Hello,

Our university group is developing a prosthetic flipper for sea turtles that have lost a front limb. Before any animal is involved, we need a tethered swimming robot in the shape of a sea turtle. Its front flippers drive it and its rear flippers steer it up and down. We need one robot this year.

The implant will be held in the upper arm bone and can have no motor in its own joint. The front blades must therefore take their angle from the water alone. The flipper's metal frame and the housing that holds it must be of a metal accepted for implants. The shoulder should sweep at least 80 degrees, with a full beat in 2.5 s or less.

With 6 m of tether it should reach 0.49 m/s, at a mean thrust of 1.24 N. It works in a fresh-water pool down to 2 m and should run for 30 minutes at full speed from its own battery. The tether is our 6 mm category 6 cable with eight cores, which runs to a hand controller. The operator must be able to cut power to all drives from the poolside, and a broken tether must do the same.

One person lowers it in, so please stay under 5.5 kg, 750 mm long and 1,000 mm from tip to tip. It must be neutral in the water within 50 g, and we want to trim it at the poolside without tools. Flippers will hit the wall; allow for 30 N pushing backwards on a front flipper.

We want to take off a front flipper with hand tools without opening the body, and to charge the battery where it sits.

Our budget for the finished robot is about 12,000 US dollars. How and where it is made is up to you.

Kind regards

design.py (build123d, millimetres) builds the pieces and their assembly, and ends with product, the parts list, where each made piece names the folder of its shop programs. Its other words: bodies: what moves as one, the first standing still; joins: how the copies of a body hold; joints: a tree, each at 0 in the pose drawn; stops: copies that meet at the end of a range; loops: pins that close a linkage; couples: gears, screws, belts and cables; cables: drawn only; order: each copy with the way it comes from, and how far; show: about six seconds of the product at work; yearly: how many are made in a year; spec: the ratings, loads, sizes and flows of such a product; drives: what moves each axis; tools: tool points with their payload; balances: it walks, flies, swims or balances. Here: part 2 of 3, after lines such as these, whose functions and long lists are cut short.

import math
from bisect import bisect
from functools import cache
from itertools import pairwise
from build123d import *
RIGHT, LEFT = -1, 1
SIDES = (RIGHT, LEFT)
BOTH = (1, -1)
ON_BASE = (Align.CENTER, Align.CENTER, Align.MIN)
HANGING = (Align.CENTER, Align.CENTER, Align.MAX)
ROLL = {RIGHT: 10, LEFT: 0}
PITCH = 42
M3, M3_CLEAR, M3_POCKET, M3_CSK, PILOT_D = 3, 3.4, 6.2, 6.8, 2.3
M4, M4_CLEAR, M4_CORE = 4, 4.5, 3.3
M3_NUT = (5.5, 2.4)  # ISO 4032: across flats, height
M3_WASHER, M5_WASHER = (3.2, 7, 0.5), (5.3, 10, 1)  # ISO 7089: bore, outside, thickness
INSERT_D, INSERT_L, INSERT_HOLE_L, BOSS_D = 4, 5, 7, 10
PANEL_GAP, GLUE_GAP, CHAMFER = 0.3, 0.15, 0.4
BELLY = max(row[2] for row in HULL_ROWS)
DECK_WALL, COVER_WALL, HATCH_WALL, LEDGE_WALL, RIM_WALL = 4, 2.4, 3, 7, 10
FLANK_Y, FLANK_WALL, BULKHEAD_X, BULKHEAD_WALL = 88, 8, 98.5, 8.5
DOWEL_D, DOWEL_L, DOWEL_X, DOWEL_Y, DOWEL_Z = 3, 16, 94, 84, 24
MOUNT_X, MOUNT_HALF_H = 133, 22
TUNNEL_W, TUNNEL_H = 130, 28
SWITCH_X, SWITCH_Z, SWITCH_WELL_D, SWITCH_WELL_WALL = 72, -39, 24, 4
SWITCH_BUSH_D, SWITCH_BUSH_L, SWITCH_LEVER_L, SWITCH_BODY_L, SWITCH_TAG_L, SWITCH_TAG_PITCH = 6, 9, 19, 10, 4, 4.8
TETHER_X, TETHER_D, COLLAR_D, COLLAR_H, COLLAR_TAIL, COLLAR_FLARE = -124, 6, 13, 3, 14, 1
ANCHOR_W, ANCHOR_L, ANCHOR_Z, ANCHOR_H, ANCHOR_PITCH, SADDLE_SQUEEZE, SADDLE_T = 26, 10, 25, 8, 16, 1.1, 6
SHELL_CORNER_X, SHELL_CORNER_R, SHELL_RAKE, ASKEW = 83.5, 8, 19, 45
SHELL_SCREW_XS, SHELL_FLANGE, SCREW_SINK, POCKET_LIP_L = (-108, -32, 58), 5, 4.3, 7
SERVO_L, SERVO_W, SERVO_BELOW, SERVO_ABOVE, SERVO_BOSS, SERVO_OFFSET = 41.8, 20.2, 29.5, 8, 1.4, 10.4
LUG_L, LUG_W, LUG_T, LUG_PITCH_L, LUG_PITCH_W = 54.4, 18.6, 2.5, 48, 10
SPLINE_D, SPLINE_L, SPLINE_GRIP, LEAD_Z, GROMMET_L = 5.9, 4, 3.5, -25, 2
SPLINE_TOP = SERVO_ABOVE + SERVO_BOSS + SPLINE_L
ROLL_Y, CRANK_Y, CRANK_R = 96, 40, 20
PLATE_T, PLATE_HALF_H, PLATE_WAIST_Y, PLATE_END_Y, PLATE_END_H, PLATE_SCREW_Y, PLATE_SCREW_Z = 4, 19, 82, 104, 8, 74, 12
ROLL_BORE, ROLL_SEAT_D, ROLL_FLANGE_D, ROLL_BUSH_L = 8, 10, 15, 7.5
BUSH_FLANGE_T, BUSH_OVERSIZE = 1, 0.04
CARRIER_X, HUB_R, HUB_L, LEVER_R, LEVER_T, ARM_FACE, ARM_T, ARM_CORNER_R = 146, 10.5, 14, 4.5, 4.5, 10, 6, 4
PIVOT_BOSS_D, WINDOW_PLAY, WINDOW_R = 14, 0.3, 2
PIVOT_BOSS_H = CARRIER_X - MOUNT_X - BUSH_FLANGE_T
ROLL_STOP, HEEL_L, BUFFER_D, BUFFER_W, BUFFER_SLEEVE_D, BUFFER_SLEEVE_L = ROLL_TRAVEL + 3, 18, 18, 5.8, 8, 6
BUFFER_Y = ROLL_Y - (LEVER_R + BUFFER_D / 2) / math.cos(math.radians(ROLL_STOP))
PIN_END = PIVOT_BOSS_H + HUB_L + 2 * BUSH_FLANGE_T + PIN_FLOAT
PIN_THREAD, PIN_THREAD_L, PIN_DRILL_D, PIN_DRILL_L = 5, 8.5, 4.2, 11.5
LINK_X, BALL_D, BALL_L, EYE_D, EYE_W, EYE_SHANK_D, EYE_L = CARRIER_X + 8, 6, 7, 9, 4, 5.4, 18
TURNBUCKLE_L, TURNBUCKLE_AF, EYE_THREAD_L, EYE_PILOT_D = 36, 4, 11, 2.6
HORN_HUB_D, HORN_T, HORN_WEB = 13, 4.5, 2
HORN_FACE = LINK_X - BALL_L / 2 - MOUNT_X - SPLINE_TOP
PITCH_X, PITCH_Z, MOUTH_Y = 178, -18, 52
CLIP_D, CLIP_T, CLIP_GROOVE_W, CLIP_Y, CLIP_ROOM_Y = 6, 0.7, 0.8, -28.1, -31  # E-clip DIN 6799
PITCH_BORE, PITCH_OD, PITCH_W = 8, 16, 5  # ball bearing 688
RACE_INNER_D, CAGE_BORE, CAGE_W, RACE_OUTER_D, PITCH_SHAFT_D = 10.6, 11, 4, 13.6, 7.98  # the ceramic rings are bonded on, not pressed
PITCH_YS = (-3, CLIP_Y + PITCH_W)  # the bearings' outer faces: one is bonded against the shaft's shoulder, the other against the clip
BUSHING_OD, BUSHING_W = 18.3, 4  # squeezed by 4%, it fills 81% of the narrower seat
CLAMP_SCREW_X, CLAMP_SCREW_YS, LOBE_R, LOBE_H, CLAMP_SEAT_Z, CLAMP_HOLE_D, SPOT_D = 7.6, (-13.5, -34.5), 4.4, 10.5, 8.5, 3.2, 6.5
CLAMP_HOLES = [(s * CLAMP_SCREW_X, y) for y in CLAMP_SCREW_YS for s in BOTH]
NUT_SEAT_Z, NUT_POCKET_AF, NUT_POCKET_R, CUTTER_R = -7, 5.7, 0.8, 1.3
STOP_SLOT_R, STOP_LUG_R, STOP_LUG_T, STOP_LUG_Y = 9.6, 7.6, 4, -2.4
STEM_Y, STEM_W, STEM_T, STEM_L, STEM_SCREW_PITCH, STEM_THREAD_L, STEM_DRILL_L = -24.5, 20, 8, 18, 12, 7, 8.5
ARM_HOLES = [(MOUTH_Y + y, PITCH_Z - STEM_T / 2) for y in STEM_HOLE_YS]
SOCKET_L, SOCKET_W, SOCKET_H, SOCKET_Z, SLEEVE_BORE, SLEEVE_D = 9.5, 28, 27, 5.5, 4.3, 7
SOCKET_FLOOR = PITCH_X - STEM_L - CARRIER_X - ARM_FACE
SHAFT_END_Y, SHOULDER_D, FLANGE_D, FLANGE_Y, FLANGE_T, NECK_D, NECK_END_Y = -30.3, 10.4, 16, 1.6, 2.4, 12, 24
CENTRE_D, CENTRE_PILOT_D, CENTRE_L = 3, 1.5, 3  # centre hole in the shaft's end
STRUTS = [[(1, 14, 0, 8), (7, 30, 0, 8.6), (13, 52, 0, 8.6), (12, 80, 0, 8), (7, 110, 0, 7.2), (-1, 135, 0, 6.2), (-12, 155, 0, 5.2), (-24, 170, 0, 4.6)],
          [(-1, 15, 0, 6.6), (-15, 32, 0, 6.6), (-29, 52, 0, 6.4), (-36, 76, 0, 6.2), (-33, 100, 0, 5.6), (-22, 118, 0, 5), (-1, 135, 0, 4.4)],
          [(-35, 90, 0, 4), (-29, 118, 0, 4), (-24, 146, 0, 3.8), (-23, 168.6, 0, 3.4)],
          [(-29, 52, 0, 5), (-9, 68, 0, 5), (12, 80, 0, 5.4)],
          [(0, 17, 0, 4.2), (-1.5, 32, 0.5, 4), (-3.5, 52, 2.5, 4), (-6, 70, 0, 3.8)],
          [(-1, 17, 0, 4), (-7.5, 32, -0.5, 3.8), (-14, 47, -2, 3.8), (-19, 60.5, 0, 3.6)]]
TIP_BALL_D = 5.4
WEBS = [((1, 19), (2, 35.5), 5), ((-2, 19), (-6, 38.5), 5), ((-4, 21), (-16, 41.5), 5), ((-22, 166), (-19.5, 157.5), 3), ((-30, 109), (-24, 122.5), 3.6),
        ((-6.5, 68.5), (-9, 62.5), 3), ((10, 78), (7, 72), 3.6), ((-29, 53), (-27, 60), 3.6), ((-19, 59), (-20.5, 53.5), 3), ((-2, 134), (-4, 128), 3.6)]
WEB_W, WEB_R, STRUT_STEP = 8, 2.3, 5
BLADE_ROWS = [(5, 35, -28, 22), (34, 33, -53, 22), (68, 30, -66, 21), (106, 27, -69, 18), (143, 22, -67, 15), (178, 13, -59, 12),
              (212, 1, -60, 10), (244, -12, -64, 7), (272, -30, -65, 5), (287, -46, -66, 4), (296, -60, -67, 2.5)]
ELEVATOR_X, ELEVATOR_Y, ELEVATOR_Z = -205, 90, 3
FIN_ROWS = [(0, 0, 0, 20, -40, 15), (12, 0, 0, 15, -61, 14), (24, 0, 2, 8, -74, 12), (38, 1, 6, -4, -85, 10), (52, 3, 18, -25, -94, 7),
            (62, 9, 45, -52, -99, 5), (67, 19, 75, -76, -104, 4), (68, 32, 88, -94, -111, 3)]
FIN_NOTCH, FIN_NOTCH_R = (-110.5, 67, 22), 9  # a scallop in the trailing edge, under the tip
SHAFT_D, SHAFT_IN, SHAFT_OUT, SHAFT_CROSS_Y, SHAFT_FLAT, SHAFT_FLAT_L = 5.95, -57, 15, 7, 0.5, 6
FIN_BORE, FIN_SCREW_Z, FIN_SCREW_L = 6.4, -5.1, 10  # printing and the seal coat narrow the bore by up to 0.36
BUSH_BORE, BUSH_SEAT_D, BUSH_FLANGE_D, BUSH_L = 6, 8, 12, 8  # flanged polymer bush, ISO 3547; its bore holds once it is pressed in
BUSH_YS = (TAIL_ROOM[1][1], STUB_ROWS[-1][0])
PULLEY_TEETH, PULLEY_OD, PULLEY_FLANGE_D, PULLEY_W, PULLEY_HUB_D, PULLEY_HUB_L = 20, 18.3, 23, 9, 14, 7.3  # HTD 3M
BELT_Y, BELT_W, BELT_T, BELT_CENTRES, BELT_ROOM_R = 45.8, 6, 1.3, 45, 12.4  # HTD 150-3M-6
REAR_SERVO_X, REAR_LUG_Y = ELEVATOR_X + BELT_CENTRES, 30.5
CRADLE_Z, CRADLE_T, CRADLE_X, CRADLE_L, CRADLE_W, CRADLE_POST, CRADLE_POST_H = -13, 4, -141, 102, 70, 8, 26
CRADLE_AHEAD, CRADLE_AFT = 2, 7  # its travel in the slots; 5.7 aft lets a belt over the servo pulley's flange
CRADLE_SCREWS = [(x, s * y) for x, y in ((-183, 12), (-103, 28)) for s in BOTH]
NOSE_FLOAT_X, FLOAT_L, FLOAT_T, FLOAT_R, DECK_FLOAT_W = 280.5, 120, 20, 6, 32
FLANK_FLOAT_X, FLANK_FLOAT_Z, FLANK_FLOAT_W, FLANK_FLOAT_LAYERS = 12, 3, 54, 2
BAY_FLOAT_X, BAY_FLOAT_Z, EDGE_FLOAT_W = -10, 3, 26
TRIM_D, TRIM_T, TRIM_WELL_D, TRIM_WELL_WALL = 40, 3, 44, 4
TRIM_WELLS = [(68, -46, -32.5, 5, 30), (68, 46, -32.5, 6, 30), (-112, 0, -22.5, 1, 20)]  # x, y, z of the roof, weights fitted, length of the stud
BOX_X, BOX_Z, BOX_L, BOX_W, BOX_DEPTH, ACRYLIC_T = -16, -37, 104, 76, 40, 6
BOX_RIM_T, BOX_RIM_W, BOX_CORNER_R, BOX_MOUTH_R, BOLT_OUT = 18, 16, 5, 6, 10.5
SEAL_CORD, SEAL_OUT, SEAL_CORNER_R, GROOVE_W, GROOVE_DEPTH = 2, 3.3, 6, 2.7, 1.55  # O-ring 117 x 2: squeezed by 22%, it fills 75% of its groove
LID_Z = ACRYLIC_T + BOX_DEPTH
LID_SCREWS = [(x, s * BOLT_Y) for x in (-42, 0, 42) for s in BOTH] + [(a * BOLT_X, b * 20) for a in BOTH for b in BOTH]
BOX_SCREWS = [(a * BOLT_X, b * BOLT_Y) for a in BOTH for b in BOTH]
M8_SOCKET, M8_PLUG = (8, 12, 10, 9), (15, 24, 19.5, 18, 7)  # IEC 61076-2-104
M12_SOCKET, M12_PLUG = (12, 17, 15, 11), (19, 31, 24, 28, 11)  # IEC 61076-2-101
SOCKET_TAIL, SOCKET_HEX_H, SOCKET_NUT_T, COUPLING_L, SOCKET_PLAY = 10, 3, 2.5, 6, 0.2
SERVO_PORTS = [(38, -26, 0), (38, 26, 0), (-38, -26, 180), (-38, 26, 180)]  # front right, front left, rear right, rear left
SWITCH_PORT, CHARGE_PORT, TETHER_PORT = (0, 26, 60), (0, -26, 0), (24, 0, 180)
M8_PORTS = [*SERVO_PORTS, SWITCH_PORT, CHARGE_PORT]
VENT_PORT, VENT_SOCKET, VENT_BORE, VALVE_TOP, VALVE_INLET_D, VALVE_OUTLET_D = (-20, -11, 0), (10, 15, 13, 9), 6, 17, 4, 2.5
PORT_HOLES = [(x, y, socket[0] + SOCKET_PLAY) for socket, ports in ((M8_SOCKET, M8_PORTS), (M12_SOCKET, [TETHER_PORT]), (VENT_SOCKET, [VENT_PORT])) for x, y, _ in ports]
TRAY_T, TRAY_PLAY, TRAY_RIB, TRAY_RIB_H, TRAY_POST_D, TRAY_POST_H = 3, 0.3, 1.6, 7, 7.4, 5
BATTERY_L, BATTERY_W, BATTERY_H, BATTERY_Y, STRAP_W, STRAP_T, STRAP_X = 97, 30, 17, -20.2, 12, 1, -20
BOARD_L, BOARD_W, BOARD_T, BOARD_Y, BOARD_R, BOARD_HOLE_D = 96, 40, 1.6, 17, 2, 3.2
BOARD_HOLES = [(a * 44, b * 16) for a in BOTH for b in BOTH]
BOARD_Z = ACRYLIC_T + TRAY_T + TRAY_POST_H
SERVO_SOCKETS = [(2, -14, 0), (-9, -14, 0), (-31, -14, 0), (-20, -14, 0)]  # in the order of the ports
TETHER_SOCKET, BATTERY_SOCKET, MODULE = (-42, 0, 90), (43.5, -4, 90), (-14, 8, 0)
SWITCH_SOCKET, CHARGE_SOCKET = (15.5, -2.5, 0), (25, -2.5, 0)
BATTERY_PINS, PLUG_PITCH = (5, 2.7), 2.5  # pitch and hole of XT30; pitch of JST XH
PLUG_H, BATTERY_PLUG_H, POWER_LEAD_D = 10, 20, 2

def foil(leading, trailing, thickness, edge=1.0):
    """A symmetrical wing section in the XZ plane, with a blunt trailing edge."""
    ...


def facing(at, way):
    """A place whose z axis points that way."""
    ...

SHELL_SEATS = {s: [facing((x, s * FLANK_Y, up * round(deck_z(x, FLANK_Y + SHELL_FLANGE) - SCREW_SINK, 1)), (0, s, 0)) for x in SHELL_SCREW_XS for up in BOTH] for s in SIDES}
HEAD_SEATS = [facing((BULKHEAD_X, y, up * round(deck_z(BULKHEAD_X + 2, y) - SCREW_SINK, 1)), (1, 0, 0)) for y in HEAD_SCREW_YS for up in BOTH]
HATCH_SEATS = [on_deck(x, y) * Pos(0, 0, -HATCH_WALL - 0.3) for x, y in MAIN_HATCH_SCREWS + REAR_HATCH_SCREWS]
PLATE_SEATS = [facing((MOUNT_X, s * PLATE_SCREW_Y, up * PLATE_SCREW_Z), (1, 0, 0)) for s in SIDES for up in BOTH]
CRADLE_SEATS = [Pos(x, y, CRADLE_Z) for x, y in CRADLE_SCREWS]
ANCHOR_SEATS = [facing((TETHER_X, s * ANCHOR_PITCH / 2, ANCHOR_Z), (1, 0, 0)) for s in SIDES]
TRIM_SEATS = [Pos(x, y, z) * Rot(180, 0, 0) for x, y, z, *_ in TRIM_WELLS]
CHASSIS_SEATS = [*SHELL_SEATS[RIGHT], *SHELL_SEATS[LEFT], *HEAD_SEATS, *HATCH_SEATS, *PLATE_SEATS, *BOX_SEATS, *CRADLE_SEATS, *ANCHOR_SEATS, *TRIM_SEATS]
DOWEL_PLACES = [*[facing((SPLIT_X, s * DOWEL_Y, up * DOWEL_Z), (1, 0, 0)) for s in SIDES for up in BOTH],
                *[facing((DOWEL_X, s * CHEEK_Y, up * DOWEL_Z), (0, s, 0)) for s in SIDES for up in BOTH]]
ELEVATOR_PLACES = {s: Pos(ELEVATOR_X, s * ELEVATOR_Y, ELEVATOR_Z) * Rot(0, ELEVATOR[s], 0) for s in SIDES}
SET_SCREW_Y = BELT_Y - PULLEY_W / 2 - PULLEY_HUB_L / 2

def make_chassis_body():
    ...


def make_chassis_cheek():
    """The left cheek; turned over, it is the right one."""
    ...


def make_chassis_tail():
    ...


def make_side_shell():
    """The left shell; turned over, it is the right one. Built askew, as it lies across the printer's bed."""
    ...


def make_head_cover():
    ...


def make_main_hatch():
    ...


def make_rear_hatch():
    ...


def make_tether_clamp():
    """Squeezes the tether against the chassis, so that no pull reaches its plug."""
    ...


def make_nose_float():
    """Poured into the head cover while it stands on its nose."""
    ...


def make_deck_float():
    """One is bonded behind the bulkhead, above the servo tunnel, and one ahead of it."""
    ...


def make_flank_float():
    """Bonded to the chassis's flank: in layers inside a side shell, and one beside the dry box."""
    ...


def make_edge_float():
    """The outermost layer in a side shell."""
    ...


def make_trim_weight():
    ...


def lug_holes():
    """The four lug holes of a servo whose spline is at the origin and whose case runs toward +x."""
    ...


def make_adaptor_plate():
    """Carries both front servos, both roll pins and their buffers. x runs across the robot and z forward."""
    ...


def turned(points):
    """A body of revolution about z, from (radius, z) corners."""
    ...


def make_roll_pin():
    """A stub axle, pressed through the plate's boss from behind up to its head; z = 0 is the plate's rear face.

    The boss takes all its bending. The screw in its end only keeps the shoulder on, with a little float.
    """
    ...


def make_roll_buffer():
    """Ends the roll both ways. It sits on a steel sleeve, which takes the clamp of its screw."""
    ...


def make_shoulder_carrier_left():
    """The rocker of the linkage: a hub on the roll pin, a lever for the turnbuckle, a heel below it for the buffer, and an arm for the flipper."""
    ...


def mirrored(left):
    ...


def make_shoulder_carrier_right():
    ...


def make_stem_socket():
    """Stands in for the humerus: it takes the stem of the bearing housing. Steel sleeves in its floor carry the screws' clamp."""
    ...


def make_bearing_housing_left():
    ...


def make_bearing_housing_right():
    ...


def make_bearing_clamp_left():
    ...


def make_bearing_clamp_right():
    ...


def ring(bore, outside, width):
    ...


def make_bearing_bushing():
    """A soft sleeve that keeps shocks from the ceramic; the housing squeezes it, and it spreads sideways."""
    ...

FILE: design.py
def strut(stations):
    """A round, tapering rod through its stations."""
    path = Edge.make_spline([Vector(station[:3]) for station in stations])
    steps, sections = round(path.length / STRUT_STEP), []
    for k in range(steps + 1):
        place, way = path @ (k / steps), path % (k / steps)
        n = min(max(bisect([station[1] for station in stations], place.Y), 1), len(stations) - 1)
        (_, y0, _, d0), (_, y1, _, d1) = stations[n - 1:n + 1]
        seam = way.cross(Vector(0, 0, 1)).cross(way).rotate(Axis((0, 0, 0), way), 40)
        sections.append(Wire.make_circle((d0 + (d1 - d0) * (place.Y - y0) / (y1 - y0)) / 2, Plane(place, x_dir=seam, z_dir=way)))
    return Solid.make_loft(sections, ruled=True)


@cache
def make_flipper_skeleton():
    """Leaf, neck, stop lug and pitch shaft in one piece; the same for both sides."""
    shaft, c = PITCH_SHAFT_D / 2, CHAMFER
    with BuildPart() as skeleton:
        with BuildSketch():
            with BuildLine():
                Polyline((0, SHAFT_END_Y), (shaft - c, SHAFT_END_Y), (shaft, SHAFT_END_Y + c), (shaft, CLIP_Y - CLIP_GROOVE_W), (CLIP_D / 2, CLIP_Y - CLIP_GROOVE_W), (CLIP_D / 2, CLIP_Y),
                         (shaft, CLIP_Y), (shaft, PITCH_YS[0]), (SHOULDER_D / 2, PITCH_YS[0]), (SHOULDER_D / 2, FLANGE_Y), (FLANGE_D / 2, FLANGE_Y),
                         (FLANGE_D / 2, FLANGE_Y + FLANGE_T), (NECK_D / 2, FLANGE_Y + FLANGE_T), (NECK_D / 2, NECK_END_Y - NECK_D / 2))
                RadiusArc((NECK_D / 2, NECK_END_Y - NECK_D / 2), (0, NECK_END_Y), -NECK_D / 2)
                Line((0, NECK_END_Y), (0, SHAFT_END_Y))
            make_face()
        revolve(axis=Axis.Y)
        with Locations(facing((0, SHAFT_END_Y, 0), (0, -1, 0))):
            CounterSinkHole(CENTRE_PILOT_D / 2, CENTRE_D / 2, CENTRE_L, counter_sink_angle=90)
        with Locations((0, STOP_LUG_Y, 0)):
            Box(STOP_LUG_R, FLANGE_Y - STOP_LUG_Y, STOP_LUG_T, align=(Align.MIN, Align.MIN, Align.CENTER))
        for stations in STRUTS:
            add(strut(stations))
        for root, centre, thickness in WEBS:
            across = (Vector(centre) - Vector(root)).normalized().rotate(Axis.Z, 90) * WEB_W / 2
            with BuildSketch():
                Polygon(Vector(root) + across / 3, Vector(root) - across / 3, Vector(centre) - across, Vector(centre) + across, align=None)
                with Locations(centre):
                    Circle(WEB_R, mode=Mode.SUBTRACT)
            extrude(amount=thickness / 2, both=True)
        with Locations(STRUTS[0][-1][:3]):
            Sphere(TIP_BALL_D / 2)
    return skeleton.part


@cache
def blade_form():
    return Solid.make_loft([Pos(0, y, 0) * foil(leading, trailing, thickness, 1.2) for y, leading, trailing, thickness in BLADE_ROWS])


def make_flipper_blade():
    """Moulded round the skeleton; turned over, it serves the other side."""
    with BuildPart() as blade:
        add(blade_form())
        add(make_flipper_skeleton(), mode=Mode.SUBTRACT)
    return blade.part


# ======================================================================== Rear elevators

def make_rear_flipper_left():
    with BuildPart() as fin:
        add(Solid.make_loft([Pos(0, y, z) * Rot(curl, 0, 0) * foil(leading, trailing, thickness, 1.2) for y, z, curl, leading, trailing, thickness in FIN_ROWS]))
        with Locations(facing(FIN_NOTCH, (0, 1, 0))):
            Cylinder(FIN_NOTCH_R, 2 * FIN_NOTCH_R, mode=Mode.SUBTRACT)
        with Locations(facing((0, 0, 0), (0, 1, 0))):
            Cylinder(FIN_BORE / 2, SHAFT_OUT + 0.5, align=ON_BASE, mode=Mode.SUBTRACT)
            Cone(FIN_BORE / 2 + CHAMFER, FIN_BORE / 2, CHAMFER, align=ON_BASE, mode=Mode.SUBTRACT)
        # A cross screw from below keys it to the shaft and bears on both sides of the bore
        with Locations((0, SHAFT_CROSS_Y, FIN_SCREW_Z)):
            Cylinder(M3_POCKET / 2, 10, align=HANGING, mode=Mode.SUBTRACT)
            Cylinder(M3_CLEAR / 2, FIN_SCREW_L + 0.6, align=ON_BASE, mode=Mode.SUBTRACT)
    return fin.part


def make_rear_flipper_right():
    return mirrored(make_rear_flipper_left())


def make_rear_shaft():
    """Along z, outward; the flat for the pulley's set screw faces +x."""
    r, c = SHAFT_D / 2, CHAMFER
    with BuildPart() as shaft:
        add(turned([(0, SHAFT_IN), (r - c, SHAFT_IN), (r, SHAFT_IN + c), (r, SHAFT_OUT - c), (r - c, SHAFT_OUT), (0, SHAFT_OUT)]))
        with Locations((r - SHAFT_FLAT, 0, SET_SCREW_Y - ELEVATOR_Y)):
            Box(SHAFT_D, SHAFT_D, SHAFT_FLAT_L, align=(Align.MIN, Align.CENTER, Align.CENTER), mode=Mode.SUBTRACT)
        with Locations((0, 0, SHAFT_CROSS_Y)):
            Cylinder(M3 / 2, 2 * SHAFT_D, rotation=(0, 90, 0), mode=Mode.SUBTRACT)
    return shaft.part


def make_servo_cradle():
    """Holds both rear servos back to back; its slots slacken and tension the belts."""
    servo_x, lug_face = REAR_SERVO_X + SERVO_OFFSET - CRADLE_X, REAR_LUG_Y - LUG_T
    with BuildPart() as cradle:
        with BuildSketch():
            RectangleRounded(CRADLE_L, CRADLE_W, 6)
            with Locations(*[(x - CRADLE_X + (CRADLE_AFT - CRADLE_AHEAD) / 2, y) for x, y in CRADLE_SCREWS]):
                SlotCenterToCenter(CRADLE_AFT + CRADLE_AHEAD, M3_CLEAR, mode=Mode.SUBTRACT)
            with Locations((servo_x, 0)):
                RectangleRounded(SERVO_L - 12, CRADLE_W - 24, 5, mode=Mode.SUBTRACT)
        extrude(amount=CRADLE_T)
        with BuildSketch():
            with Locations((servo_x, 0)):
                with GridLocations(SERVO_L + 2 * WINDOW_PLAY + CRADLE_POST, 2 * lug_face - CRADLE_POST, 2, 2):
                    RectangleRounded(CRADLE_POST, CRADLE_POST, 0.5)
        extrude(amount=CRADLE_POST_H)
        with BuildSketch(Plane.XZ):
            with Locations((servo_x, ELEVATOR_Z - CRADLE_Z)):
                with GridLocations(LUG_PITCH_L, LUG_PITCH_W, 2, 2):
                    Circle(PILOT_D / 2)
        extrude(amount=CRADLE_W, both=True, mode=Mode.SUBTRACT)
    return cradle.part


# ======================================================================== Dry box

def lid_plan():
    """Rim and lid share one outline and one ring of bolts, which stay outside the seal."""
    with BuildSketch() as plan:
        RectangleRounded(BOX_L + 2 * BOX_RIM_W, BOX_W + 2 * BOX_RIM_W, BOX_CORNER_R)
        with Locations(*LID_SCREWS, *BOX_SCREWS):
            Circle(M3_CLEAR / 2, mode=Mode.SUBTRACT)
    return plan.sketch


def seal_plan(grow=0):
    """The area inside the O-ring's centre line."""
    with BuildSketch() as plan:
        RectangleRounded(BOX_L + 2 * (SEAL_OUT + grow), BOX_W + 2 * (SEAL_OUT + grow), SEAL_CORNER_R + grow)
    return plan.sketch


def make_dry_box():
    """The lid closes on its rim, so that the groove's depth alone sets the squeeze."""
    with BuildPart() as box:
        with BuildSketch():
            RectangleRounded(BOX_L + 2 * ACRYLIC_T, BOX_W + 2 * ACRYLIC_T, BOX_MOUTH_R + ACRYLIC_T)
        extrude(amount=LID_Z)
        extrude(Pos(0, 0, LID_Z) * lid_plan(), -BOX_RIM_T)
        with BuildSketch(Plane.XY.offset(LID_Z)):
            RectangleRounded(BOX_L, BOX_W, BOX_MOUTH_R)
        extrude(amount=-BOX_DEPTH, mode=Mode.SUBTRACT)
        with BuildSketch(Plane.XY.offset(LID_Z)):
            add(seal_plan(GROOVE_W / 2))
            add(seal_plan(-GROOVE_W / 2), mode=Mode.SUBTRACT)
        extrude(amount=-GROOVE_DEPTH, mode=Mode.SUBTRACT)
    return box.part


def make_box_lid():
    with BuildPart() as lid:
        with BuildSketch():
            add(lid_plan())
            for x, y, diameter in PORT_HOLES:
                with Locations((x, y)):
                    Circle(diameter / 2, mode=Mode.SUBTRACT)
        extrude(amount=ACRYLIC_T)
    return lid.part


def make_electronics_tray():
    """A bed for the battery, with a groove for its strap, and four posts for the board."""
    with BuildPart() as tray:
        with BuildSketch():
            RectangleRounded(BOX_L - 2 * TRAY_PLAY, BOX_W - 2 * TRAY_PLAY, BOX_MOUTH_R)
        extrude(amount=TRAY_T)
        with BuildSketch(Plane.XY.offset(TRAY_T)):
            with Locations((0, BATTERY_Y)):
                # Ribs along its four sides, open at the corners
                Rectangle(BATTERY_L + 2 * (TRAY_PLAY + TRAY_RIB), BATTERY_W - BOX_MOUTH_R)
                Rectangle(BATTERY_L - BOX_MOUTH_R, BATTERY_W + 2 * (TRAY_PLAY + TRAY_RIB))
                Rectangle(BATTERY_L + 2 * TRAY_PLAY, BATTERY_W + 2 * TRAY_PLAY, mode=Mode.SUBTRACT)
        extrude(amount=TRAY_RIB_H)
        with Locations(*[(x, BOARD_Y + y, TRAY_T) for x, y in BOARD_HOLES]):
            Cylinder(TRAY_POST_D / 2, TRAY_POST_H, align=ON_BASE)
        with Locations(*[(x, BOARD_Y + y, TRAY_T + TRAY_POST_H) for x, y in BOARD_HOLES]):
            Cylinder(INSERT_D / 2, INSERT_L + 1, align=HANGING, mode=Mode.SUBTRACT)
        with Locations((STRAP_X, BATTERY_Y, TRAY_T - STRAP_T)):
            Box(STRAP_W + 1, BATTERY_W + 6, BATTERY_H, align=ON_BASE, mode=Mode.SUBTRACT)
    return tray.part


def make_control_board():
    with BuildPart() as board:
        with BuildSketch():
            RectangleRounded(BOARD_L, BOARD_W, BOARD_R)
            with Locations(*BOARD_HOLES):
                Circle(BOARD_HOLE_D / 2, mode=Mode.SUBTRACT)
            with Locations(Pos(*BATTERY_SOCKET[:2]) * Rot(0, 0, BATTERY_SOCKET[2])):
                with GridLocations(BATTERY_PINS[0], 0, 2, 1):
                    Circle(BATTERY_PINS[1] / 2, mode=Mode.SUBTRACT)
        extrude(amount=BOARD_T)
    return board.part


# ======================================================================== Bought parts

def keyed(body, across_flats, top, depth):
    """A screw with its hexagon socket."""
    with BuildPart() as screw:
        add(body)
        with BuildSketch(Plane.XY.offset(top)):
            RegularPolygon(across_flats / 2, 6, major_radius=False)
        extrude(amount=-depth, mode=Mode.SUBTRACT)
    return screw.part


def shank(length):
    return [(0, -length), (1.15, -length), (M3 / 2, 0.35 - length)]


def make_cap_screw(length):
    return keyed(turned([*shank(length), (M3 / 2, 0), (2.75, 0), (2.75, 2.7), (2.5, 3), (0, 3)]), 2.5, 3, 1.6)


def make_stem_screw(length):
    r = M4 / 2
    return keyed(turned([(0, -length), (r - 0.5, -length), (r, 0.5 - length), (r, 0), (3.5, 0), (3.5, 3.6), (3.1, 4), (0, 4)]), 3, 4, 2.2)


def make_button_screw(length):
    return keyed(turned([*shank(length), (M3 / 2, 0), (2.85, 0), (2.85, 0.25), (2.6, 0.66), (2, 1.25), (1.2, 1.65), (0, 1.65)]), 2, 1.65, 1)


def make_pin_screw(length):
    r = PIN_THREAD / 2
    return keyed(turned([(0, -length), (r - 0.5, -length), (r, 0.5 - length), (r, 0), (4.75, 0), (4.75, 0.4), (4.3, 1.1), (3.3, 2.1), (2, 2.75), (0, 2.75)]), 3, 2.75, 1.6)


def make_countersunk_screw(length):
    return keyed(turned([*shank(length), (M3 / 2, -1.86), (3.36, 0), (0, 0)]), 2, 0, 1.3)


def make_set_screw(length):
    return keyed(turned([*shank(length), (M3 / 2, 0), (0, 0)]), 1.5, 0, 1.5)


def make_tapping_screw():
    with BuildPart() as screw:
        add(turned([(0, -9.5), (0.3, -9.5), (1.45, -7.2), (1.45, 0), (2.75, 0), (2.75, 1.4), (1.8, 2.4), (0, 2.4)]))
        with Locations((0, 0, 2.4)):
            with PolarLocations(0, 2, angular_range=180):
                Box(3, 0.7, 1.3, align=HANGING, mode=Mode.SUBTRACT)
    return screw.part


def hexagon(across_flats, height, bore=0):
    with BuildPart() as body:
        with BuildSketch():
            RegularPolygon(across_flats / 2, 6, major_radius=False)
            if bore:
                Circle(bore / 2, mode=Mode.SUBTRACT)
        extrude(amount=height)
    return body.part


def make_lock_nut():
    with BuildPart() as nut:
        add(hexagon(*M3_NUT, M3))
        add(turned([(M3 / 2, 2.4), (2.6, 2.4), (2.2, 4), (M3 / 2, 4)]))
    return nut.part


def make_thumb_nut():
    return turned([(M3 / 2, 0), (3, 0), (3, 3.9), (6, 3.9), (6, 6.9), (M3 / 2, 6.9)])


def make_stud(length):
    return turned([*shank(length), (M3 / 2, 0), (0, 0)])


def make_insert():
    return turned([(M3 / 2, -INSERT_L), (INSERT_D / 2, -INSERT_L), (INSERT_D / 2, 0), (M3 / 2, 0)])


def make_dowel():
    return turned([(0, 0), (DOWEL_D / 2, 0), (DOWEL_D / 2, DOWEL_L), (0, DOWEL_L)])


def make_e_clip():
    with BuildPart() as clip:
        add(ring(CLIP_D, 12, CLIP_T))
        with Locations((6, 0, 0)):
            Box(12, 5.3, 2, mode=Mode.SUBTRACT)
    return clip.part


def make_pitch_bearing_outer():
    """The outer ring, with the balls and their cage, which stay below its faces."""
    with BuildPart() as bearing:
        add(ring(RACE_OUTER_D, PITCH_OD, PITCH_W))
        add(Pos(0, 0, (PITCH_W - CAGE_W) / 2) * ring(CAGE_BORE, RACE_OUTER_D, CAGE_W))
    return bearing.part


def make_flanged_bush(bore, seat, flange, length):
    """z = 0 is the face that the flange seats on."""
    inside, outside, end = bore / 2, (seat + BUSH_OVERSIZE) / 2, length - BUSH_FLANGE_T
    return turned([(inside, 0.3 - BUSH_FLANGE_T), (inside + 0.3, -BUSH_FLANGE_T), (flange / 2, -BUSH_FLANGE_T), (flange / 2, 0), (outside, 0), (outside, end - 0.5),
                   (outside - 0.3, end), (inside, end)])


def spline():
    """The 25-tooth servo spline."""
    with BuildSketch() as teeth:
        Polygon(*[Vector(SPLINE_D / 2 - 0.25 * (k % 2), 0).rotate(Axis.Z, k * 360 / 50) for k in range(50)], align=None)
    return teeth.sketch


def make_servo_case():
    with BuildPart() as case:
        with BuildSketch(Plane.XY.offset(-SERVO_BELOW)):
            with Locations((SERVO_OFFSET, 0)):
                RectangleRounded(SERVO_L, SERVO_W, WINDOW_R)
        extrude(amount=SERVO_BELOW + SERVO_ABOVE)
        chamfer(case.faces().filter_by(Plane.XY).edges(), 0.8)
        with BuildSketch():
            with Locations((SERVO_OFFSET, 0)):
                RectangleRounded(LUG_L, LUG_W, 1.5)
                with GridLocations(LUG_PITCH_L, LUG_PITCH_W, 2, 2):
                    Circle(M3_CLEAR / 2, mode=Mode.SUBTRACT)
        extrude(amount=-LUG_T)
        with Locations((0, 0, SERVO_ABOVE)):
            Cylinder(6.5, SERVO_BOSS, align=ON_BASE)
        Cylinder(SPLINE_D / 2 + 0.05, SPLINE_TOP, align=ON_BASE, mode=Mode.SUBTRACT)
        with Locations((SERVO_OFFSET - SERVO_L / 2, 0, LEAD_Z)):
            Box(2 * GROMMET_L, 4, 4)
    return case.part


def make_servo_output():
    with BuildPart() as output:
        with Locations((0, 0, 0.05)):
            Cylinder(SPLINE_D / 2, SPLINE_TOP - SPLINE_L, align=ON_BASE)
        extrude(Pos(0, 0, SPLINE_TOP) * spline(), SPLINE_L, dir=(0, 0, -1))
        with Locations((0, 0, SPLINE_TOP)):
            Cylinder(M3 / 2, 6, align=HANGING, mode=Mode.SUBTRACT)
    return output.part


def on_spline(body):
    """Gives a horn or pulley its splined socket and centre screw hole; z = 0 is the top of the spline."""
    with BuildPart() as hub:
        add(body)
        extrude(spline(), SPLINE_GRIP, dir=(0, 0, -1), mode=Mode.SUBTRACT)
        Cylinder(3.2 / 2, HORN_WEB, align=ON_BASE, mode=Mode.SUBTRACT)
        with Locations((0, 0, HORN_WEB)):
            Cylinder(M3_POCKET / 2, 10, align=ON_BASE, mode=Mode.SUBTRACT)
    return hub.part


def make_servo_horn():
    with BuildPart() as horn:
        with Locations((0, 0, HORN_FACE)):
            Cylinder(HORN_HUB_D / 2, HORN_FACE + SPLINE_GRIP, align=HANGING)
        with BuildSketch(Plane.XY.offset(HORN_FACE)):
            with Locations((0, CRANK_R / 2)):
                SlotCenterToCenter(CRANK_R, 7, rotation=90)
            with Locations((0, CRANK_R)):
                Circle(M3 / 2, mode=Mode.SUBTRACT)
        extrude(amount=-HORN_T)
    return on_spline(horn.part)


def make_link_ball():
    with BuildPart() as ball:
        Sphere(BALL_D / 2)
        Cylinder(2.1, BALL_L)
        Cylinder(M3 / 2 + 0.05, BALL_L, mode=Mode.SUBTRACT)
    return ball.part


def make_link_eye():
    with BuildPart() as eye:
        Cylinder(EYE_D / 2, EYE_W)
        with Locations(facing((EYE_L, 0, 0), (1, 0, 0))):
            Cylinder(EYE_SHANK_D / 2, EYE_L - EYE_D / 2 + 1, align=HANGING)
            Cylinder(EYE_PILOT_D / 2, EYE_THREAD_L, align=HANGING, mode=Mode.SUBTRACT)
        Sphere(BALL_D / 2 + 0.03, mode=Mode.SUBTRACT)
    return eye.part


def make_turnbuckle():
    with BuildPart() as rod:
        Cylinder(M3 / 2, TURNBUCKLE_L)
        add(Pos(0, 0, -3) * hexagon(TURNBUCKLE_AF, 6))
    return rod.part


def toothed_pulley():
    """z = 0 is the middle of the belt."""
    with BuildPart() as pulley:
        with BuildSketch():
            Circle(PULLEY_OD / 2)
            with PolarLocations(PULLEY_OD / 2 - 0.3, PULLEY_TEETH):
                Circle(0.9, mode=Mode.SUBTRACT)
        extrude(amount=PULLEY_W / 2, both=True)
    return pulley.part


def make_servo_pulley():
    """Its two flanges guide the belt."""
    middle = BELT_Y - REAR_LUG_Y - SPLINE_TOP
    with BuildPart() as pulley:
        add(Pos(0, 0, middle) * toothed_pulley())
        with Locations(*[(0, 0, middle + s * (PULLEY_W - 1) / 2) for s in BOTH]):
            Cylinder(PULLEY_FLANGE_D / 2, 1)
        Cylinder(5, SPLINE_GRIP, align=HANGING)
    return on_spline(pulley.part)


def make_shaft_pulley():
    """It has no flanges, so the belt, 2.4 thick over its teeth, slides on from the hub's side through a gap of 3.2 to the deck."""
    with BuildPart() as pulley:
        add(toothed_pulley())
        with Locations((0, 0, -PULLEY_W / 2)):
            Cylinder(PULLEY_HUB_D / 2, PULLEY_HUB_L, align=HANGING)
        Cylinder(3, 40, mode=Mode.SUBTRACT)
        with Locations(facing((0, 0, SET_SCREW_Y - BELT_Y), (1, 0, 0))):
            Cylinder(M3 / 2, PULLEY_HUB_D, align=ON_BASE, mode=Mode.SUBTRACT)
    return pulley.part

def make_belt():
    with BuildPart() as belt:
        with BuildSketch():
            SlotCenterToCenter(BELT_CENTRES, PULLEY_OD + 2 * BELT_T)
            SlotCenterToCenter(BELT_CENTRES, PULLEY_OD, mode=Mode.SUBTRACT)
        extrude(amount=BELT_W / 2, both=True)
    return belt.part


def make_lid_seal():
    with BuildPart() as seal:
        with BuildSketch(Plane.XZ):
            with Locations((BOX_L / 2 + SEAL_OUT, 0)):
                Circle(SEAL_CORD / 2)
        sweep(path=seal_plan().wire())
    return seal.part


def make_panel_socket(thread_d, across_flats, barrel_d, height):
    """z = 0 is the face that seals on the lid with its own O-ring; the contacts in its tail are potted."""
    with BuildPart() as socket:
        add(hexagon(across_flats, SOCKET_HEX_H))
        Cylinder(thread_d / 2, SOCKET_TAIL, align=HANGING)
        Cylinder(barrel_d / 2, height, align=ON_BASE)
        with Locations((0, 0, height)):
            Cylinder(thread_d / 2, COUPLING_L + 0.5, align=HANGING, mode=Mode.SUBTRACT)
    return socket.part


def coupling(socket, top):
    """The threaded ring of a plug or cap, as it sits in that socket."""
    thread_d, _, barrel_d, height = socket
    r, ring_r = thread_d / 2, barrel_d / 2
    return turned([(0, height - COUPLING_L), (r, height - COUPLING_L), (r, height), (ring_r, height), (ring_r, top - CHAMFER), (ring_r - CHAMFER, top), (0, top)])


def make_angled_plug(socket, ring_top, top, outlet_z, outlet_l, outlet_d):
    """Its lead leaves along +x."""
    with BuildPart() as plug:
        with Locations((0, 0, ring_top)):
            Cylinder(socket[2] / 2 - 0.5, top - ring_top, align=ON_BASE)
        fillet(plug.faces().sort_by(Axis.Z)[-1].edges(), 0.8)
        add(coupling(socket, ring_top))
        with Locations(facing((0, 0, outlet_z), (1, 0, 0))):
            Cylinder(outlet_d / 2, outlet_l, align=ON_BASE)
    return plug.part


def make_vent_socket():
    with BuildPart() as socket:
        add(make_panel_socket(*VENT_SOCKET))
        Hole(VENT_BORE / 2)
    return socket.part


def make_relief_valve():
    """It seals in its socket with an O-ring of its own. A sprung poppet lies between its inlet and the outlets in its cap"""
    mouth = VENT_SOCKET[3]
    with BuildPart() as valve:
        add(coupling(VENT_SOCKET, VALVE_TOP))
        Cylinder(VALVE_INLET_D / 2, mouth, align=ON_BASE, mode=Mode.SUBTRACT)
        with Locations((0, 0, (mouth + VALVE_TOP) / 2)):
            Cylinder(VALVE_OUTLET_D / 2, VENT_SOCKET[1], rotation=(0, 90, 0), mode=Mode.SUBTRACT)
    return valve.part


def make_main_switch():
    """z = 0 is the face that seats on the panel."""
    with BuildPart() as switch:
        Box(13, 12.7, SWITCH_BODY_L, align=HANGING)
        with Locations(*[(s * SWITCH_TAG_PITCH / 2, 0, -SWITCH_BODY_L) for s in BOTH]):
            Box(0.8, 2, SWITCH_TAG_L, align=HANGING)
        Cylinder(SWITCH_BUSH_D / 2, SWITCH_BUSH_L, align=ON_BASE)
        Cylinder(1.4, SWITCH_LEVER_L, align=ON_BASE)
    return switch.part


def make_battery():
    with BuildPart() as battery:
        Box(BATTERY_L, BATTERY_W, BATTERY_H, align=ON_BASE)
        fillet(battery.edges().filter_by(Axis.X), 2)
    return battery.part


def make_battery_strap():
    with BuildPart() as strap:
        with BuildSketch(Plane.YZ):
            RectangleRounded(BATTERY_W + 2 * STRAP_T, BATTERY_H + 2 * STRAP_T, 2 + STRAP_T)
            RectangleRounded(BATTERY_W, BATTERY_H, 2, mode=Mode.SUBTRACT)
        extrude(amount=STRAP_W / 2, both=True)
    return strap.part


def make_connector(length, width, height):
    """A keyed socket with its plug in it."""
    with BuildPart() as connector:
        Box(length, width, 0.7 * height, align=ON_BASE)
        Box(length - 1.6, width - 1.6, height, align=ON_BASE)
        with Locations((0, 0.4 - width / 2, 0)):
            Box(length / 3, 0.8, 0.85 * height, align=ON_BASE)
    return connector.part


def make_controller_module():
    with BuildPart() as module:
        with GridLocations(0, 15.24, 1, 2):
            Box(38.1, 2.5, 2.5, align=ON_BASE)
        with Locations((0, 0, 2.5)):
            Box(43.2, 17.8, 1.6, align=ON_BASE)
        with Locations((-3, 0, 4.1)):
            Box(7, 7, 1, rotation=(0, 0, 45), align=ON_BASE)
        with Locations((17, 0, 4.1)):
            Box(9, 7.6, 4, align=ON_BASE)
    return module.part


# ======================================================================== Places, in the assembly's frame; right before left

HULL = Pos(0, 0, BELLY)
FORWARD = Plane.YZ.location
OVER = {RIGHT: Rot(180, 0, 0), LEFT: Location()}
SHOULDER = {s: HULL * Pos(0, s * ROLL_Y, 0) * Rot(s * ROLL[s], 0, 0) for s in SIDES}
CRANK = {s: HULL * Pos(0, s * CRANK_Y, 0) * Rot(s * ROLL[s], 0, 0) for s in SIDES}
MOUTH = {s: SHOULDER[s] * Pos(PITCH_X, s * MOUTH_Y, PITCH_Z) for s in SIDES}
BLADE = {s: MOUTH[s] * Rot(0, PITCH, 0) * OVER[s] for s in SIDES}
FIN = {s: HULL * ELEVATOR_PLACES[s] for s in SIDES}
FIN_SHAFT = {s: FIN[s] * Plane((0, 0, 0), x_dir=(0, 0, -1), z_dir=(0, s, 0)).location for s in SIDES}
BOX = HULL * Pos(BOX_X, 0, BOX_Z)
BOARD = BOX * Pos(0, BOARD_Y, BOARD_Z)
LID = BOX * Pos(0, 0, LID_Z + ACRYLIC_T)
UNDER_RIM = BOX * Pos(0, 0, LID_Z - BOX_RIM_T)

DECK_FLOATS = [HULL * Pos(BULKHEAD_X - BULKHEAD_WALL, 0, TUNNEL_H / 2 + 2 + DECK_FLOAT_W / 2) * Rot(0, -90, 0), HULL * Pos((BULKHEAD_X + MOUNT_X) / 2, 0, MOUNT_HALF_H)]
FLANK_FLOATS = [HULL * Plane((x, s * y, z), x_dir=(0, 0, 1), z_dir=(0, s, 0)).location for s in SIDES
                for x, y, z in [*[(FLANK_FLOAT_X, FLANK_Y + k * FLOAT_T, FLANK_FLOAT_Z) for k in range(FLANK_FLOAT_LAYERS)], (BAY_FLOAT_X, FLANK_Y - FLANK_WALL - FLOAT_T, BAY_FLOAT_Z)]]
EDGE_FLOATS = [place * Pos(0, 0, FLANK_FLOAT_LAYERS * FLOAT_T) for place in FLANK_FLOATS[::FLANK_FLOAT_LAYERS + 1]]
TRIM_STACKS = [[HULL * seat * Pos(0, 0, k * TRIM_T) for k in range(count + 1)] for seat, (*_, count, _) in zip(TRIM_SEATS, TRIM_WELLS)]  # its weights, then its nut
TRIM_STUDS = [HULL * seat * Pos(0, 0, length - INSERT_L) for seat, (*_, length) in zip(TRIM_SEATS, TRIM_WELLS)]
FRONT_SERVOS = [HULL * Plane((MOUNT_X, s * CRANK_Y, 0), x_dir=(0, -s, 0), z_dir=(1, 0, 0)).location for s in SIDES]
REAR_SERVOS = [HULL * Plane((REAR_SERVO_X, s * REAR_LUG_Y, ELEVATOR_Z), x_dir=(1, 0, 0), z_dir=(0, s, 0)).location for s in SIDES]
SERVO_OUTPUTS = [CRANK[s] * Pos(MOUNT_X, 0, 0) * FORWARD for s in SIDES] + REAR_SERVOS
LINK_BALLS = [frame[s] * Pos(LINK_X, 0, CRANK_R) * FORWARD for s in SIDES for frame in (CRANK, SHOULDER)]
LINK_EYES = [Plane(ball.position, x_dir=(0, way, 0), z_dir=(1, 0, 0)).location for ball, way in zip(LINK_BALLS, (-1, 1, 1, -1))]
ROLL_PINS = [HULL * Pos(MOUNT_X, s * ROLL_Y, 0) * FORWARD for s in SIDES]
ROLL_BUFFERS = [HULL * Pos(MOUNT_X + PIVOT_BOSS_H, s * BUFFER_Y, 0) * FORWARD for s in SIDES]
ROLL_BUSHES = [SHOULDER[s] * facing((CARRIER_X + (1 - way) * HUB_L / 2, 0, 0), (way, 0, 0)) for s in SIDES for way in BOTH]
PITCH_BEARINGS = [MOUTH[s] * facing((0, s * y, 0), (0, -s, 0)) for s in SIDES for y in PITCH_YS]
CLAMP_PLACES = [MOUTH[s] * Pos(x, s * y, 0) for s in SIDES for x, y in CLAMP_HOLES]
REAR_BUSHES = [HULL * facing((ELEVATOR_X, s * y, ELEVATOR_Z), (0, s * way, 0)) for s in SIDES for y, way in zip(BUSH_YS, BOTH)]
SWITCH = HULL * Plane((SWITCH_X, 0, SWITCH_Z), x_dir=(0, 1, 0), z_dir=(0, 0, -1)).location


def on_board(x, y, turn):
    return BOARD * Pos(x, y, BOARD_T) * Rot(0, 0, turn)


def on_lid(x, y, turn):
    return LID * Pos(x, y, 0) * Rot(0, 0, turn)


if __name__ == "__main__":
    cheek, side_shell = make_chassis_cheek(), make_side_shell()
    adaptor_plate, roll_pin, stem_socket = make_adaptor_plate(), make_roll_pin(), make_stem_socket()
    bushing, skeleton, blade = make_bearing_bushing(), make_flipper_skeleton(), make_flipper_blade()
    rear_shaft, rear_bush = make_rear_shaft(), make_flanged_bush(BUSH_BORE, BUSH_SEAT_D, BUSH_FLANGE_D, BUSH_L)
    servo_case, servo_output, servo_horn = make_servo_case(), make_servo_output(), make_servo_horn()
    link_ball, link_eye, turnbuckle = make_link_ball(), make_link_eye(), make_turnbuckle()
    servo_pulley, shaft_pulley, belt = make_servo_pulley(), make_shaft_pulley(), make_belt()
    roll_bush = make_flanged_bush(ROLL_BORE, ROLL_SEAT_D, ROLL_FLANGE_D, ROLL_BUSH_L)
    pitch_inner, pitch_outer = ring(PITCH_BORE, RACE_INNER_D, PITCH_W), make_pitch_bearing_outer()
    cap = {length: make_cap_screw(length) for length in (10, 30)}
    button = {length: make_button_screw(length) for length in (6, 10, 12, 20)}
    countersunk, tapping, set_screw = make_countersunk_screw(8), make_tapping_screw(), make_set_screw(4)
    insert, dowel, lock_nut, e_clip, washer = make_insert(), make_dowel(), make_lock_nut(), make_e_clip(), ring(*M3_WASHER)
    pin_washer, pin_screw, sleeve, stem_screw = ring(*M5_WASHER), make_pin_screw(8), ring(SLEEVE_BORE, SLEEVE_D, SOCKET_FLOOR), make_stem_screw(16)
    roll_buffer, buffer_sleeve, buffer_screw = make_roll_buffer(), ring(M5_WASHER[0], BUFFER_SLEEVE_D, BUFFER_SLEEVE_L), make_pin_screw(16)
    plain_nut = hexagon(*M3_NUT, M3)
    deck_float, flank_float, edge_float, trim_weight = make_deck_float(), make_flank_float(), make_edge_float(), make_trim_weight()
    thumb_nut, front_stud, rear_stud = make_thumb_nut(), make_stud(TRIM_WELLS[0][-1]), make_stud(TRIM_WELLS[2][-1])
    servo_connector, two_pole_connector = make_connector(9.9, 5.8, PLUG_H), make_connector(7.4, 5.8, PLUG_H)
    m8_socket, m8_plug, m8_nut = make_panel_socket(*M8_SOCKET), make_angled_plug(M8_SOCKET, *M8_PLUG), hexagon(M8_SOCKET[1], SOCKET_NUT_T, M8_SOCKET[0])

    assembly = Compound(children=[
        HULL * make_chassis_body(),  # Chassis body-1
        HULL * make_chassis_tail(),  # Chassis tail-1
        *[HULL * OVER[s] * cheek for s in SIDES],  # Chassis cheek
        *[HULL * place * Pos(0, 0, -DOWEL_L / 2) * dowel for place in DOWEL_PLACES],  # Chassis dowel
        *[HULL * seat * insert for seat in CHASSIS_SEATS],  # Chassis insert
        *[HULL * OVER[s] * Rot(0, -ASKEW, 0) * side_shell for s in SIDES],  # Side shell
        *[HULL * seat * Pos(0, 0, SHELL_FLANGE) * cap[10] for s in SIDES for seat in SHELL_SEATS[s]],  # Shell screw
        HULL * make_head_cover(),  # Head cover-1
        *[HULL * seat * Pos(0, 0, SHELL_FLANGE) * cap[10] for seat in HEAD_SEATS],  # Head screw
        HULL * make_main_hatch(),  # Main hatch-1
        HULL * make_rear_hatch(),  # Rear hatch-1
        *[HULL * seat * Pos(0, 0, HATCH_WALL - 0.04) * countersunk for seat in HATCH_SEATS],  # Hatch screw
        HULL * Pos(TETHER_X, 0, ANCHOR_Z) * FORWARD * make_tether_clamp(),  # Tether clamp-1
        *[HULL * seat * Pos(0, 0, SADDLE_T) * button[10] for seat in ANCHOR_SEATS],  # Tether screw
        HULL * make_nose_float(),  # Nose float-1
        *[place * deck_float for place in DECK_FLOATS],  # Deck float
        *[place * flank_float for place in FLANK_FLOATS],  # Flank float
        *[place * edge_float for place in EDGE_FLOATS],  # Edge float
        *[place * trim_weight for stack in TRIM_STACKS for place in stack[:-1]],  # Trim weight
        *[place * front_stud for place in TRIM_STUDS[:2]],  # Front trim stud
        TRIM_STUDS[2] * rear_stud,  # Rear trim stud-1
        *[stack[-1] * thumb_nut for stack in TRIM_STACKS],  # Trim nut

        HULL * Pos(MOUNT_X, 0, 0) * FORWARD * adaptor_plate,  # Adaptor plate-1
        *[HULL * seat * Pos(0, 0, PLATE_T) * button[10] for seat in PLATE_SEATS],  # Plate screw
        *[place * servo_case for place in FRONT_SERVOS + REAR_SERVOS],  # Servo case
        *[place * servo_output for place in SERVO_OUTPUTS],  # Servo output
        *[place * Pos(x, y, -LUG_T) * Rot(180, 0, 0) * button[6] for place in FRONT_SERVOS for x, y in lug_holes()],  # Front servo screw
        *[place * Pos(0, 0, SPLINE_TOP) * servo_horn for place in SERVO_OUTPUTS[:2]],  # Servo horn
        *[place * Pos(0, 0, SPLINE_TOP + HORN_WEB) * button[6] for place in SERVO_OUTPUTS],  # Spline screw
        *[place * link_ball for place in LINK_BALLS],  # Link ball
        *[place * link_eye for place in LINK_EYES],  # Link eye
        *[place * Pos((ROLL_Y - CRANK_Y) / 2, 0, 0) * Rot(0, 90, 0) * turnbuckle for place in LINK_EYES[::2]],  # Turnbuckle
        *[place * Pos(0, 0, BALL_L / 2) * washer for place in LINK_BALLS],  # Link washer
        *[place * Pos(0, 0, BALL_L / 2 + M3_WASHER[2]) * button[12] for place in LINK_BALLS],  # Link screw
        *[place * roll_pin for place in ROLL_PINS],  # Roll pin
        *[place * Pos(0, 0, PIN_END) * pin_washer for place in ROLL_PINS],  # Pin washer
        *[place * Pos(0, 0, PIN_END + M5_WASHER[2]) * pin_screw for place in ROLL_PINS],  # Pin screw
        *[place * roll_bush for place in ROLL_BUSHES],  # Roll bush
        *[place * roll_buffer for place in ROLL_BUFFERS],  # Roll buffer
        *[place * buffer_sleeve for place in ROLL_BUFFERS],  # Buffer sleeve
        *[place * Pos(0, 0, BUFFER_SLEEVE_L) * pin_washer for place in ROLL_BUFFERS],  # Buffer washer
        *[place * Pos(0, 0, BUFFER_SLEEVE_L + M5_WASHER[2]) * buffer_screw for place in ROLL_BUFFERS],  # Buffer screw
        SHOULDER[RIGHT] * Pos(CARRIER_X, 0, 0) * make_shoulder_carrier_right(),  # Shoulder carrier right-1
        SHOULDER[LEFT] * Pos(CARRIER_X, 0, 0) * make_shoulder_carrier_left(),  # Shoulder carrier left-1
        *[MOUTH[s] * Pos(-STEM_L - SOCKET_FLOOR, s * STEM_Y, -STEM_T / 2) * FORWARD * stem_socket for s in SIDES],  # Stem socket
        *[SHOULDER[s] * Pos(CARRIER_X + ARM_FACE, s * y, z) * FORWARD * sleeve for s in SIDES for y, z in ARM_HOLES],  # Stem sleeve
        *[SHOULDER[s] * facing((CARRIER_X + ARM_FACE - ARM_T, s * y, z), (-1, 0, 0)) * stem_screw for s in SIDES for y, z in ARM_HOLES],  # Stem screw

        MOUTH[RIGHT] * make_bearing_housing_right(),  # Bearing housing right-1
        MOUTH[LEFT] * make_bearing_housing_left(),  # Bearing housing left-1
        MOUTH[RIGHT] * make_bearing_clamp_right(),  # Bearing clamp right-1
        MOUTH[LEFT] * make_bearing_clamp_left(),  # Bearing clamp left-1
        *[place * Pos(0, 0, CLAMP_SEAT_Z) * button[20] for place in CLAMP_PLACES],  # Clamp screw
        *[place * Pos(0, 0, NUT_SEAT_Z) * Rot(180, 0, 30) * lock_nut for place in CLAMP_PLACES],  # Clamp nut
        *[place * Pos(0, 0, (PITCH_W - BUSHING_W) / 2) * bushing for place in PITCH_BEARINGS],  # Bearing bushing
        *[place * pitch_outer for place in PITCH_BEARINGS],  # Pitch bearing outer
        *[place * pitch_inner for place in PITCH_BEARINGS],  # Pitch bearing inner
        *[BLADE[s] * Plane((0, CLIP_Y - 0.02, 0), x_dir=(1, 0, 0), z_dir=(0, -1, 0)).location * e_clip for s in SIDES],  # Shaft clip
        *[BLADE[s] * skeleton for s in SIDES],  # Flipper skeleton
        *[BLADE[s] * blade for s in SIDES],  # Flipper blade

        HULL * Pos(CRADLE_X, 0, CRADLE_Z) * make_servo_cradle(),  # Servo cradle-1
        *[HULL * seat * Pos(0, 0, CRADLE_T) * washer for seat in CRADLE_SEATS],  # Cradle washer
        *[HULL * seat * Pos(0, 0, CRADLE_T + M3_WASHER[2]) * cap[10] for seat in CRADLE_SEATS],  # Cradle screw
        *[place * Pos(x, y, 0) * tapping for place in REAR_SERVOS for x, y in lug_holes()],  # Rear servo screw
        *[place * Pos(0, 0, SPLINE_TOP) * servo_pulley for place in REAR_SERVOS],  # Servo pulley
        *[HULL * Pos(ELEVATOR_X + BELT_CENTRES / 2, s * BELT_Y, ELEVATOR_Z) * Rot(90, 0, 0) * belt for s in SIDES],  # Belt
        *[FIN_SHAFT[s] * Pos(0, 0, BELT_Y - ELEVATOR_Y) * shaft_pulley for s in SIDES],  # Shaft pulley
        *[FIN_SHAFT[s] * facing((SHAFT_D / 2 - SHAFT_FLAT + 4, 0, SET_SCREW_Y - ELEVATOR_Y), (1, 0, 0)) * set_screw for s in SIDES],  # Set screw
        *[place * rear_bush for place in REAR_BUSHES],  # Rear bush
        *[FIN_SHAFT[s] * rear_shaft for s in SIDES],  # Rear shaft
        FIN[RIGHT] * make_rear_flipper_right(),  # Rear flipper right-1
        FIN[LEFT] * make_rear_flipper_left(),  # Rear flipper left-1
        *[FIN[s] * Pos(0, s * SHAFT_CROSS_Y, FIN_SCREW_Z) * Rot(180, 0, 0) * button[FIN_SCREW_L] for s in SIDES],  # Flipper screw

        BOX * make_dry_box(),  # Dry box-1
        BOX * Pos(0, 0, LID_Z - GROOVE_DEPTH / 2) * make_lid_seal(),  # Lid seal-1
        BOX * Pos(0, 0, LID_Z) * make_box_lid(),  # Box lid-1
        *[LID * Pos(x, y, 0) * washer for x, y in LID_SCREWS + BOX_SCREWS],  # Lid washer
        *[LID * Pos(x, y, M3_WASHER[2]) * washer for x, y in LID_SCREWS + BOX_SCREWS],  # Lid wave washer
        *[LID * Pos(x, y, 2 * M3_WASHER[2]) * cap[30] for x, y in LID_SCREWS],  # Lid screw
        *[UNDER_RIM * Pos(x, y, -M3_WASHER[2]) * washer for x, y in LID_SCREWS],  # Rim washer
        *[UNDER_RIM * Pos(x, y, -M3_WASHER[2]) * Rot(180, 0, 0) * plain_nut for x, y in LID_SCREWS],  # Lid nut
        *[LID * Pos(x, y, 2 * M3_WASHER[2]) * cap[30] for x, y in BOX_SCREWS],  # Box screw
        *[on_lid(*port) * m8_socket for port in SERVO_PORTS],  # Servo socket
        *[on_lid(*port) * m8_plug for port in SERVO_PORTS],  # Servo plug
        on_lid(*SWITCH_PORT) * m8_socket,  # Switch socket-1
        on_lid(*SWITCH_PORT) * m8_plug,  # Switch plug-1
        on_lid(*CHARGE_PORT) * m8_socket,  # Charge socket-1
        on_lid(*CHARGE_PORT) * coupling(M8_SOCKET, M8_PLUG[0]),  # Charge cap-1
        *[on_lid(*port) * Pos(0, 0, -ACRYLIC_T - SOCKET_NUT_T) * m8_nut for port in M8_PORTS],  # Socket nut
        on_lid(*TETHER_PORT) * make_panel_socket(*M12_SOCKET),  # Tether socket-1
        on_lid(*TETHER_PORT) * make_angled_plug(M12_SOCKET, *M12_PLUG),  # Tether plug-1
        on_lid(*TETHER_PORT) * Pos(0, 0, -ACRYLIC_T - SOCKET_NUT_T) * hexagon(M12_SOCKET[1], SOCKET_NUT_T, M12_SOCKET[0]),  # Tether socket nut-1
        on_lid(*VENT_PORT) * make_vent_socket(),  # Vent socket-1
        on_lid(*VENT_PORT) * make_relief_valve(),  # Relief valve-1
        on_lid(*VENT_PORT) * Pos(0, 0, -ACRYLIC_T - SOCKET_NUT_T) * hexagon(VENT_SOCKET[1], SOCKET_NUT_T, VENT_SOCKET[0]),  # Vent nut-1
        SWITCH * make_main_switch(),  # Main switch-1
        SWITCH * Pos(0, 0, SWITCH_WELL_WALL) * hexagon(9, 2.5, SWITCH_BUSH_D),  # Switch nut-1
        BOX * Pos(0, 0, ACRYLIC_T) * make_electronics_tray(),  # Electronics tray-1
        BOX * Pos(0, BATTERY_Y, ACRYLIC_T + TRAY_T) * make_battery(),  # Battery-1
        BOX * Pos(STRAP_X, BATTERY_Y, ACRYLIC_T + TRAY_T + BATTERY_H / 2) * make_battery_strap(),  # Battery strap-1
        *[BOARD * Pos(x, y, 0) * insert for x, y in BOARD_HOLES],  # Tray insert
        BOARD * make_control_board(),  # Control board-1
        *[BOARD * Pos(x, y, BOARD_T) * button[6] for x, y in BOARD_HOLES],  # Board screw
        on_board(*MODULE) * make_controller_module(),  # Controller module-1
        *[on_board(*place) * servo_connector for place in SERVO_SOCKETS],  # Servo connector
        on_board(*TETHER_SOCKET) * make_connector(22.4, 5.8, PLUG_H),  # Tether connector-1
        on_board(*BATTERY_SOCKET) * make_connector(10.2, 5.2, BATTERY_PLUG_H),  # Battery connector-1
        on_board(*SWITCH_SOCKET) * two_pole_connector,  # Switch connector-1
        on_board(*CHARGE_SOCKET) * two_pole_connector,  # Charge connector-1
    ])


# ======================================================================== Product

def copies(name, *numbers):
    return [f"{name}-{n}" for n in numbers]


def first(name, count):
    return copies(name, *range(1, count + 1))


def own(name, side, count=1):
    """That side's share of the copies of a piece."""
    return first(name, 2 * count)[count:] if side == LEFT else first(name, count)


def point(place, x=0, y=0, z=0):
    return [round(v, 3) for v in (place * Pos(x, y, z)).position]


def way(place, x=0, y=0, z=1):
    return [round(b - a, 5) for a, b in zip(place.position, (place * Pos(x, y, z)).position)]


def put(names, direction=None, travel=30):
    return {"put": names, "from": list(direction), "travel": travel} if direction else {"put": names}


def thread(start, end, male=False, d=M3, pitch=0.5):
    return {"male": male, "d": d, "pitch": pitch, "from": list(start), "to": list(end)}


def made(name, material, finish, **more):
    return {name: {"folder": name.lower().replace(" ", "_"), "material": material, "finish": finish, **more}}


def bought(name, what, material, finish, grams, **more):
    return {name: {"bought": what, "material": material, "finish": finish, "grams": grams, **more}}


def standard(name, what, finish="stainless steel"):
    return {name: {"bought": what, "finish": finish}}


def socket_threads(socket, tail_pitch):
    thread_d, *_, height = socket
    return [thread((0, 0, -1), (0, 0, -SOCKET_TAIL), True, thread_d, tail_pitch), thread((0, 0, height), (0, 0, height - COUPLING_L - 0.5), False, thread_d, 1)]


def plug_threads(socket):
    thread_d, *_, height = socket
    return [thread((0, 0, height), (0, 0, height - COUPLING_L), True, thread_d, 1)]


HAND = {RIGHT: "right", LEFT: "left"}
UP, DOWN, AHEAD, ASTERN = (0, 0, 1), (0, 0, -1), (1, 0, 0), (-1, 0, 0)
GREEN, GREY, RED, BLACK = "#a4f0b0 plastic", "#8f9ea8 plastic", "#c41e1e plastic", "#16191c plastic"
TITANIUM, DARK_METAL = "titanium grade 2", "#4a4a48 titanium"
SERVO = "waterproof digital servo, standard size, metal gears, 4.8 to 7.4 V; at 6 V 1.5 N m and 2.2 A at stall, 0.17 s per 60 deg"
PITCH_BEARING, BALL_LINK = "full zirconia ball bearing 688, 8 x 16 x 5, open, with PTFE cage", "ball link M3 with 6 mm pivot ball"
BUSH = "flanged plain bush of filled PPS for use under water, ISO 3547"

PIECES = {
    **made("Chassis body", "PLA", GREEN), **made("Chassis tail", "PLA", GREEN), **made("Chassis cheek", "PLA", GREEN),
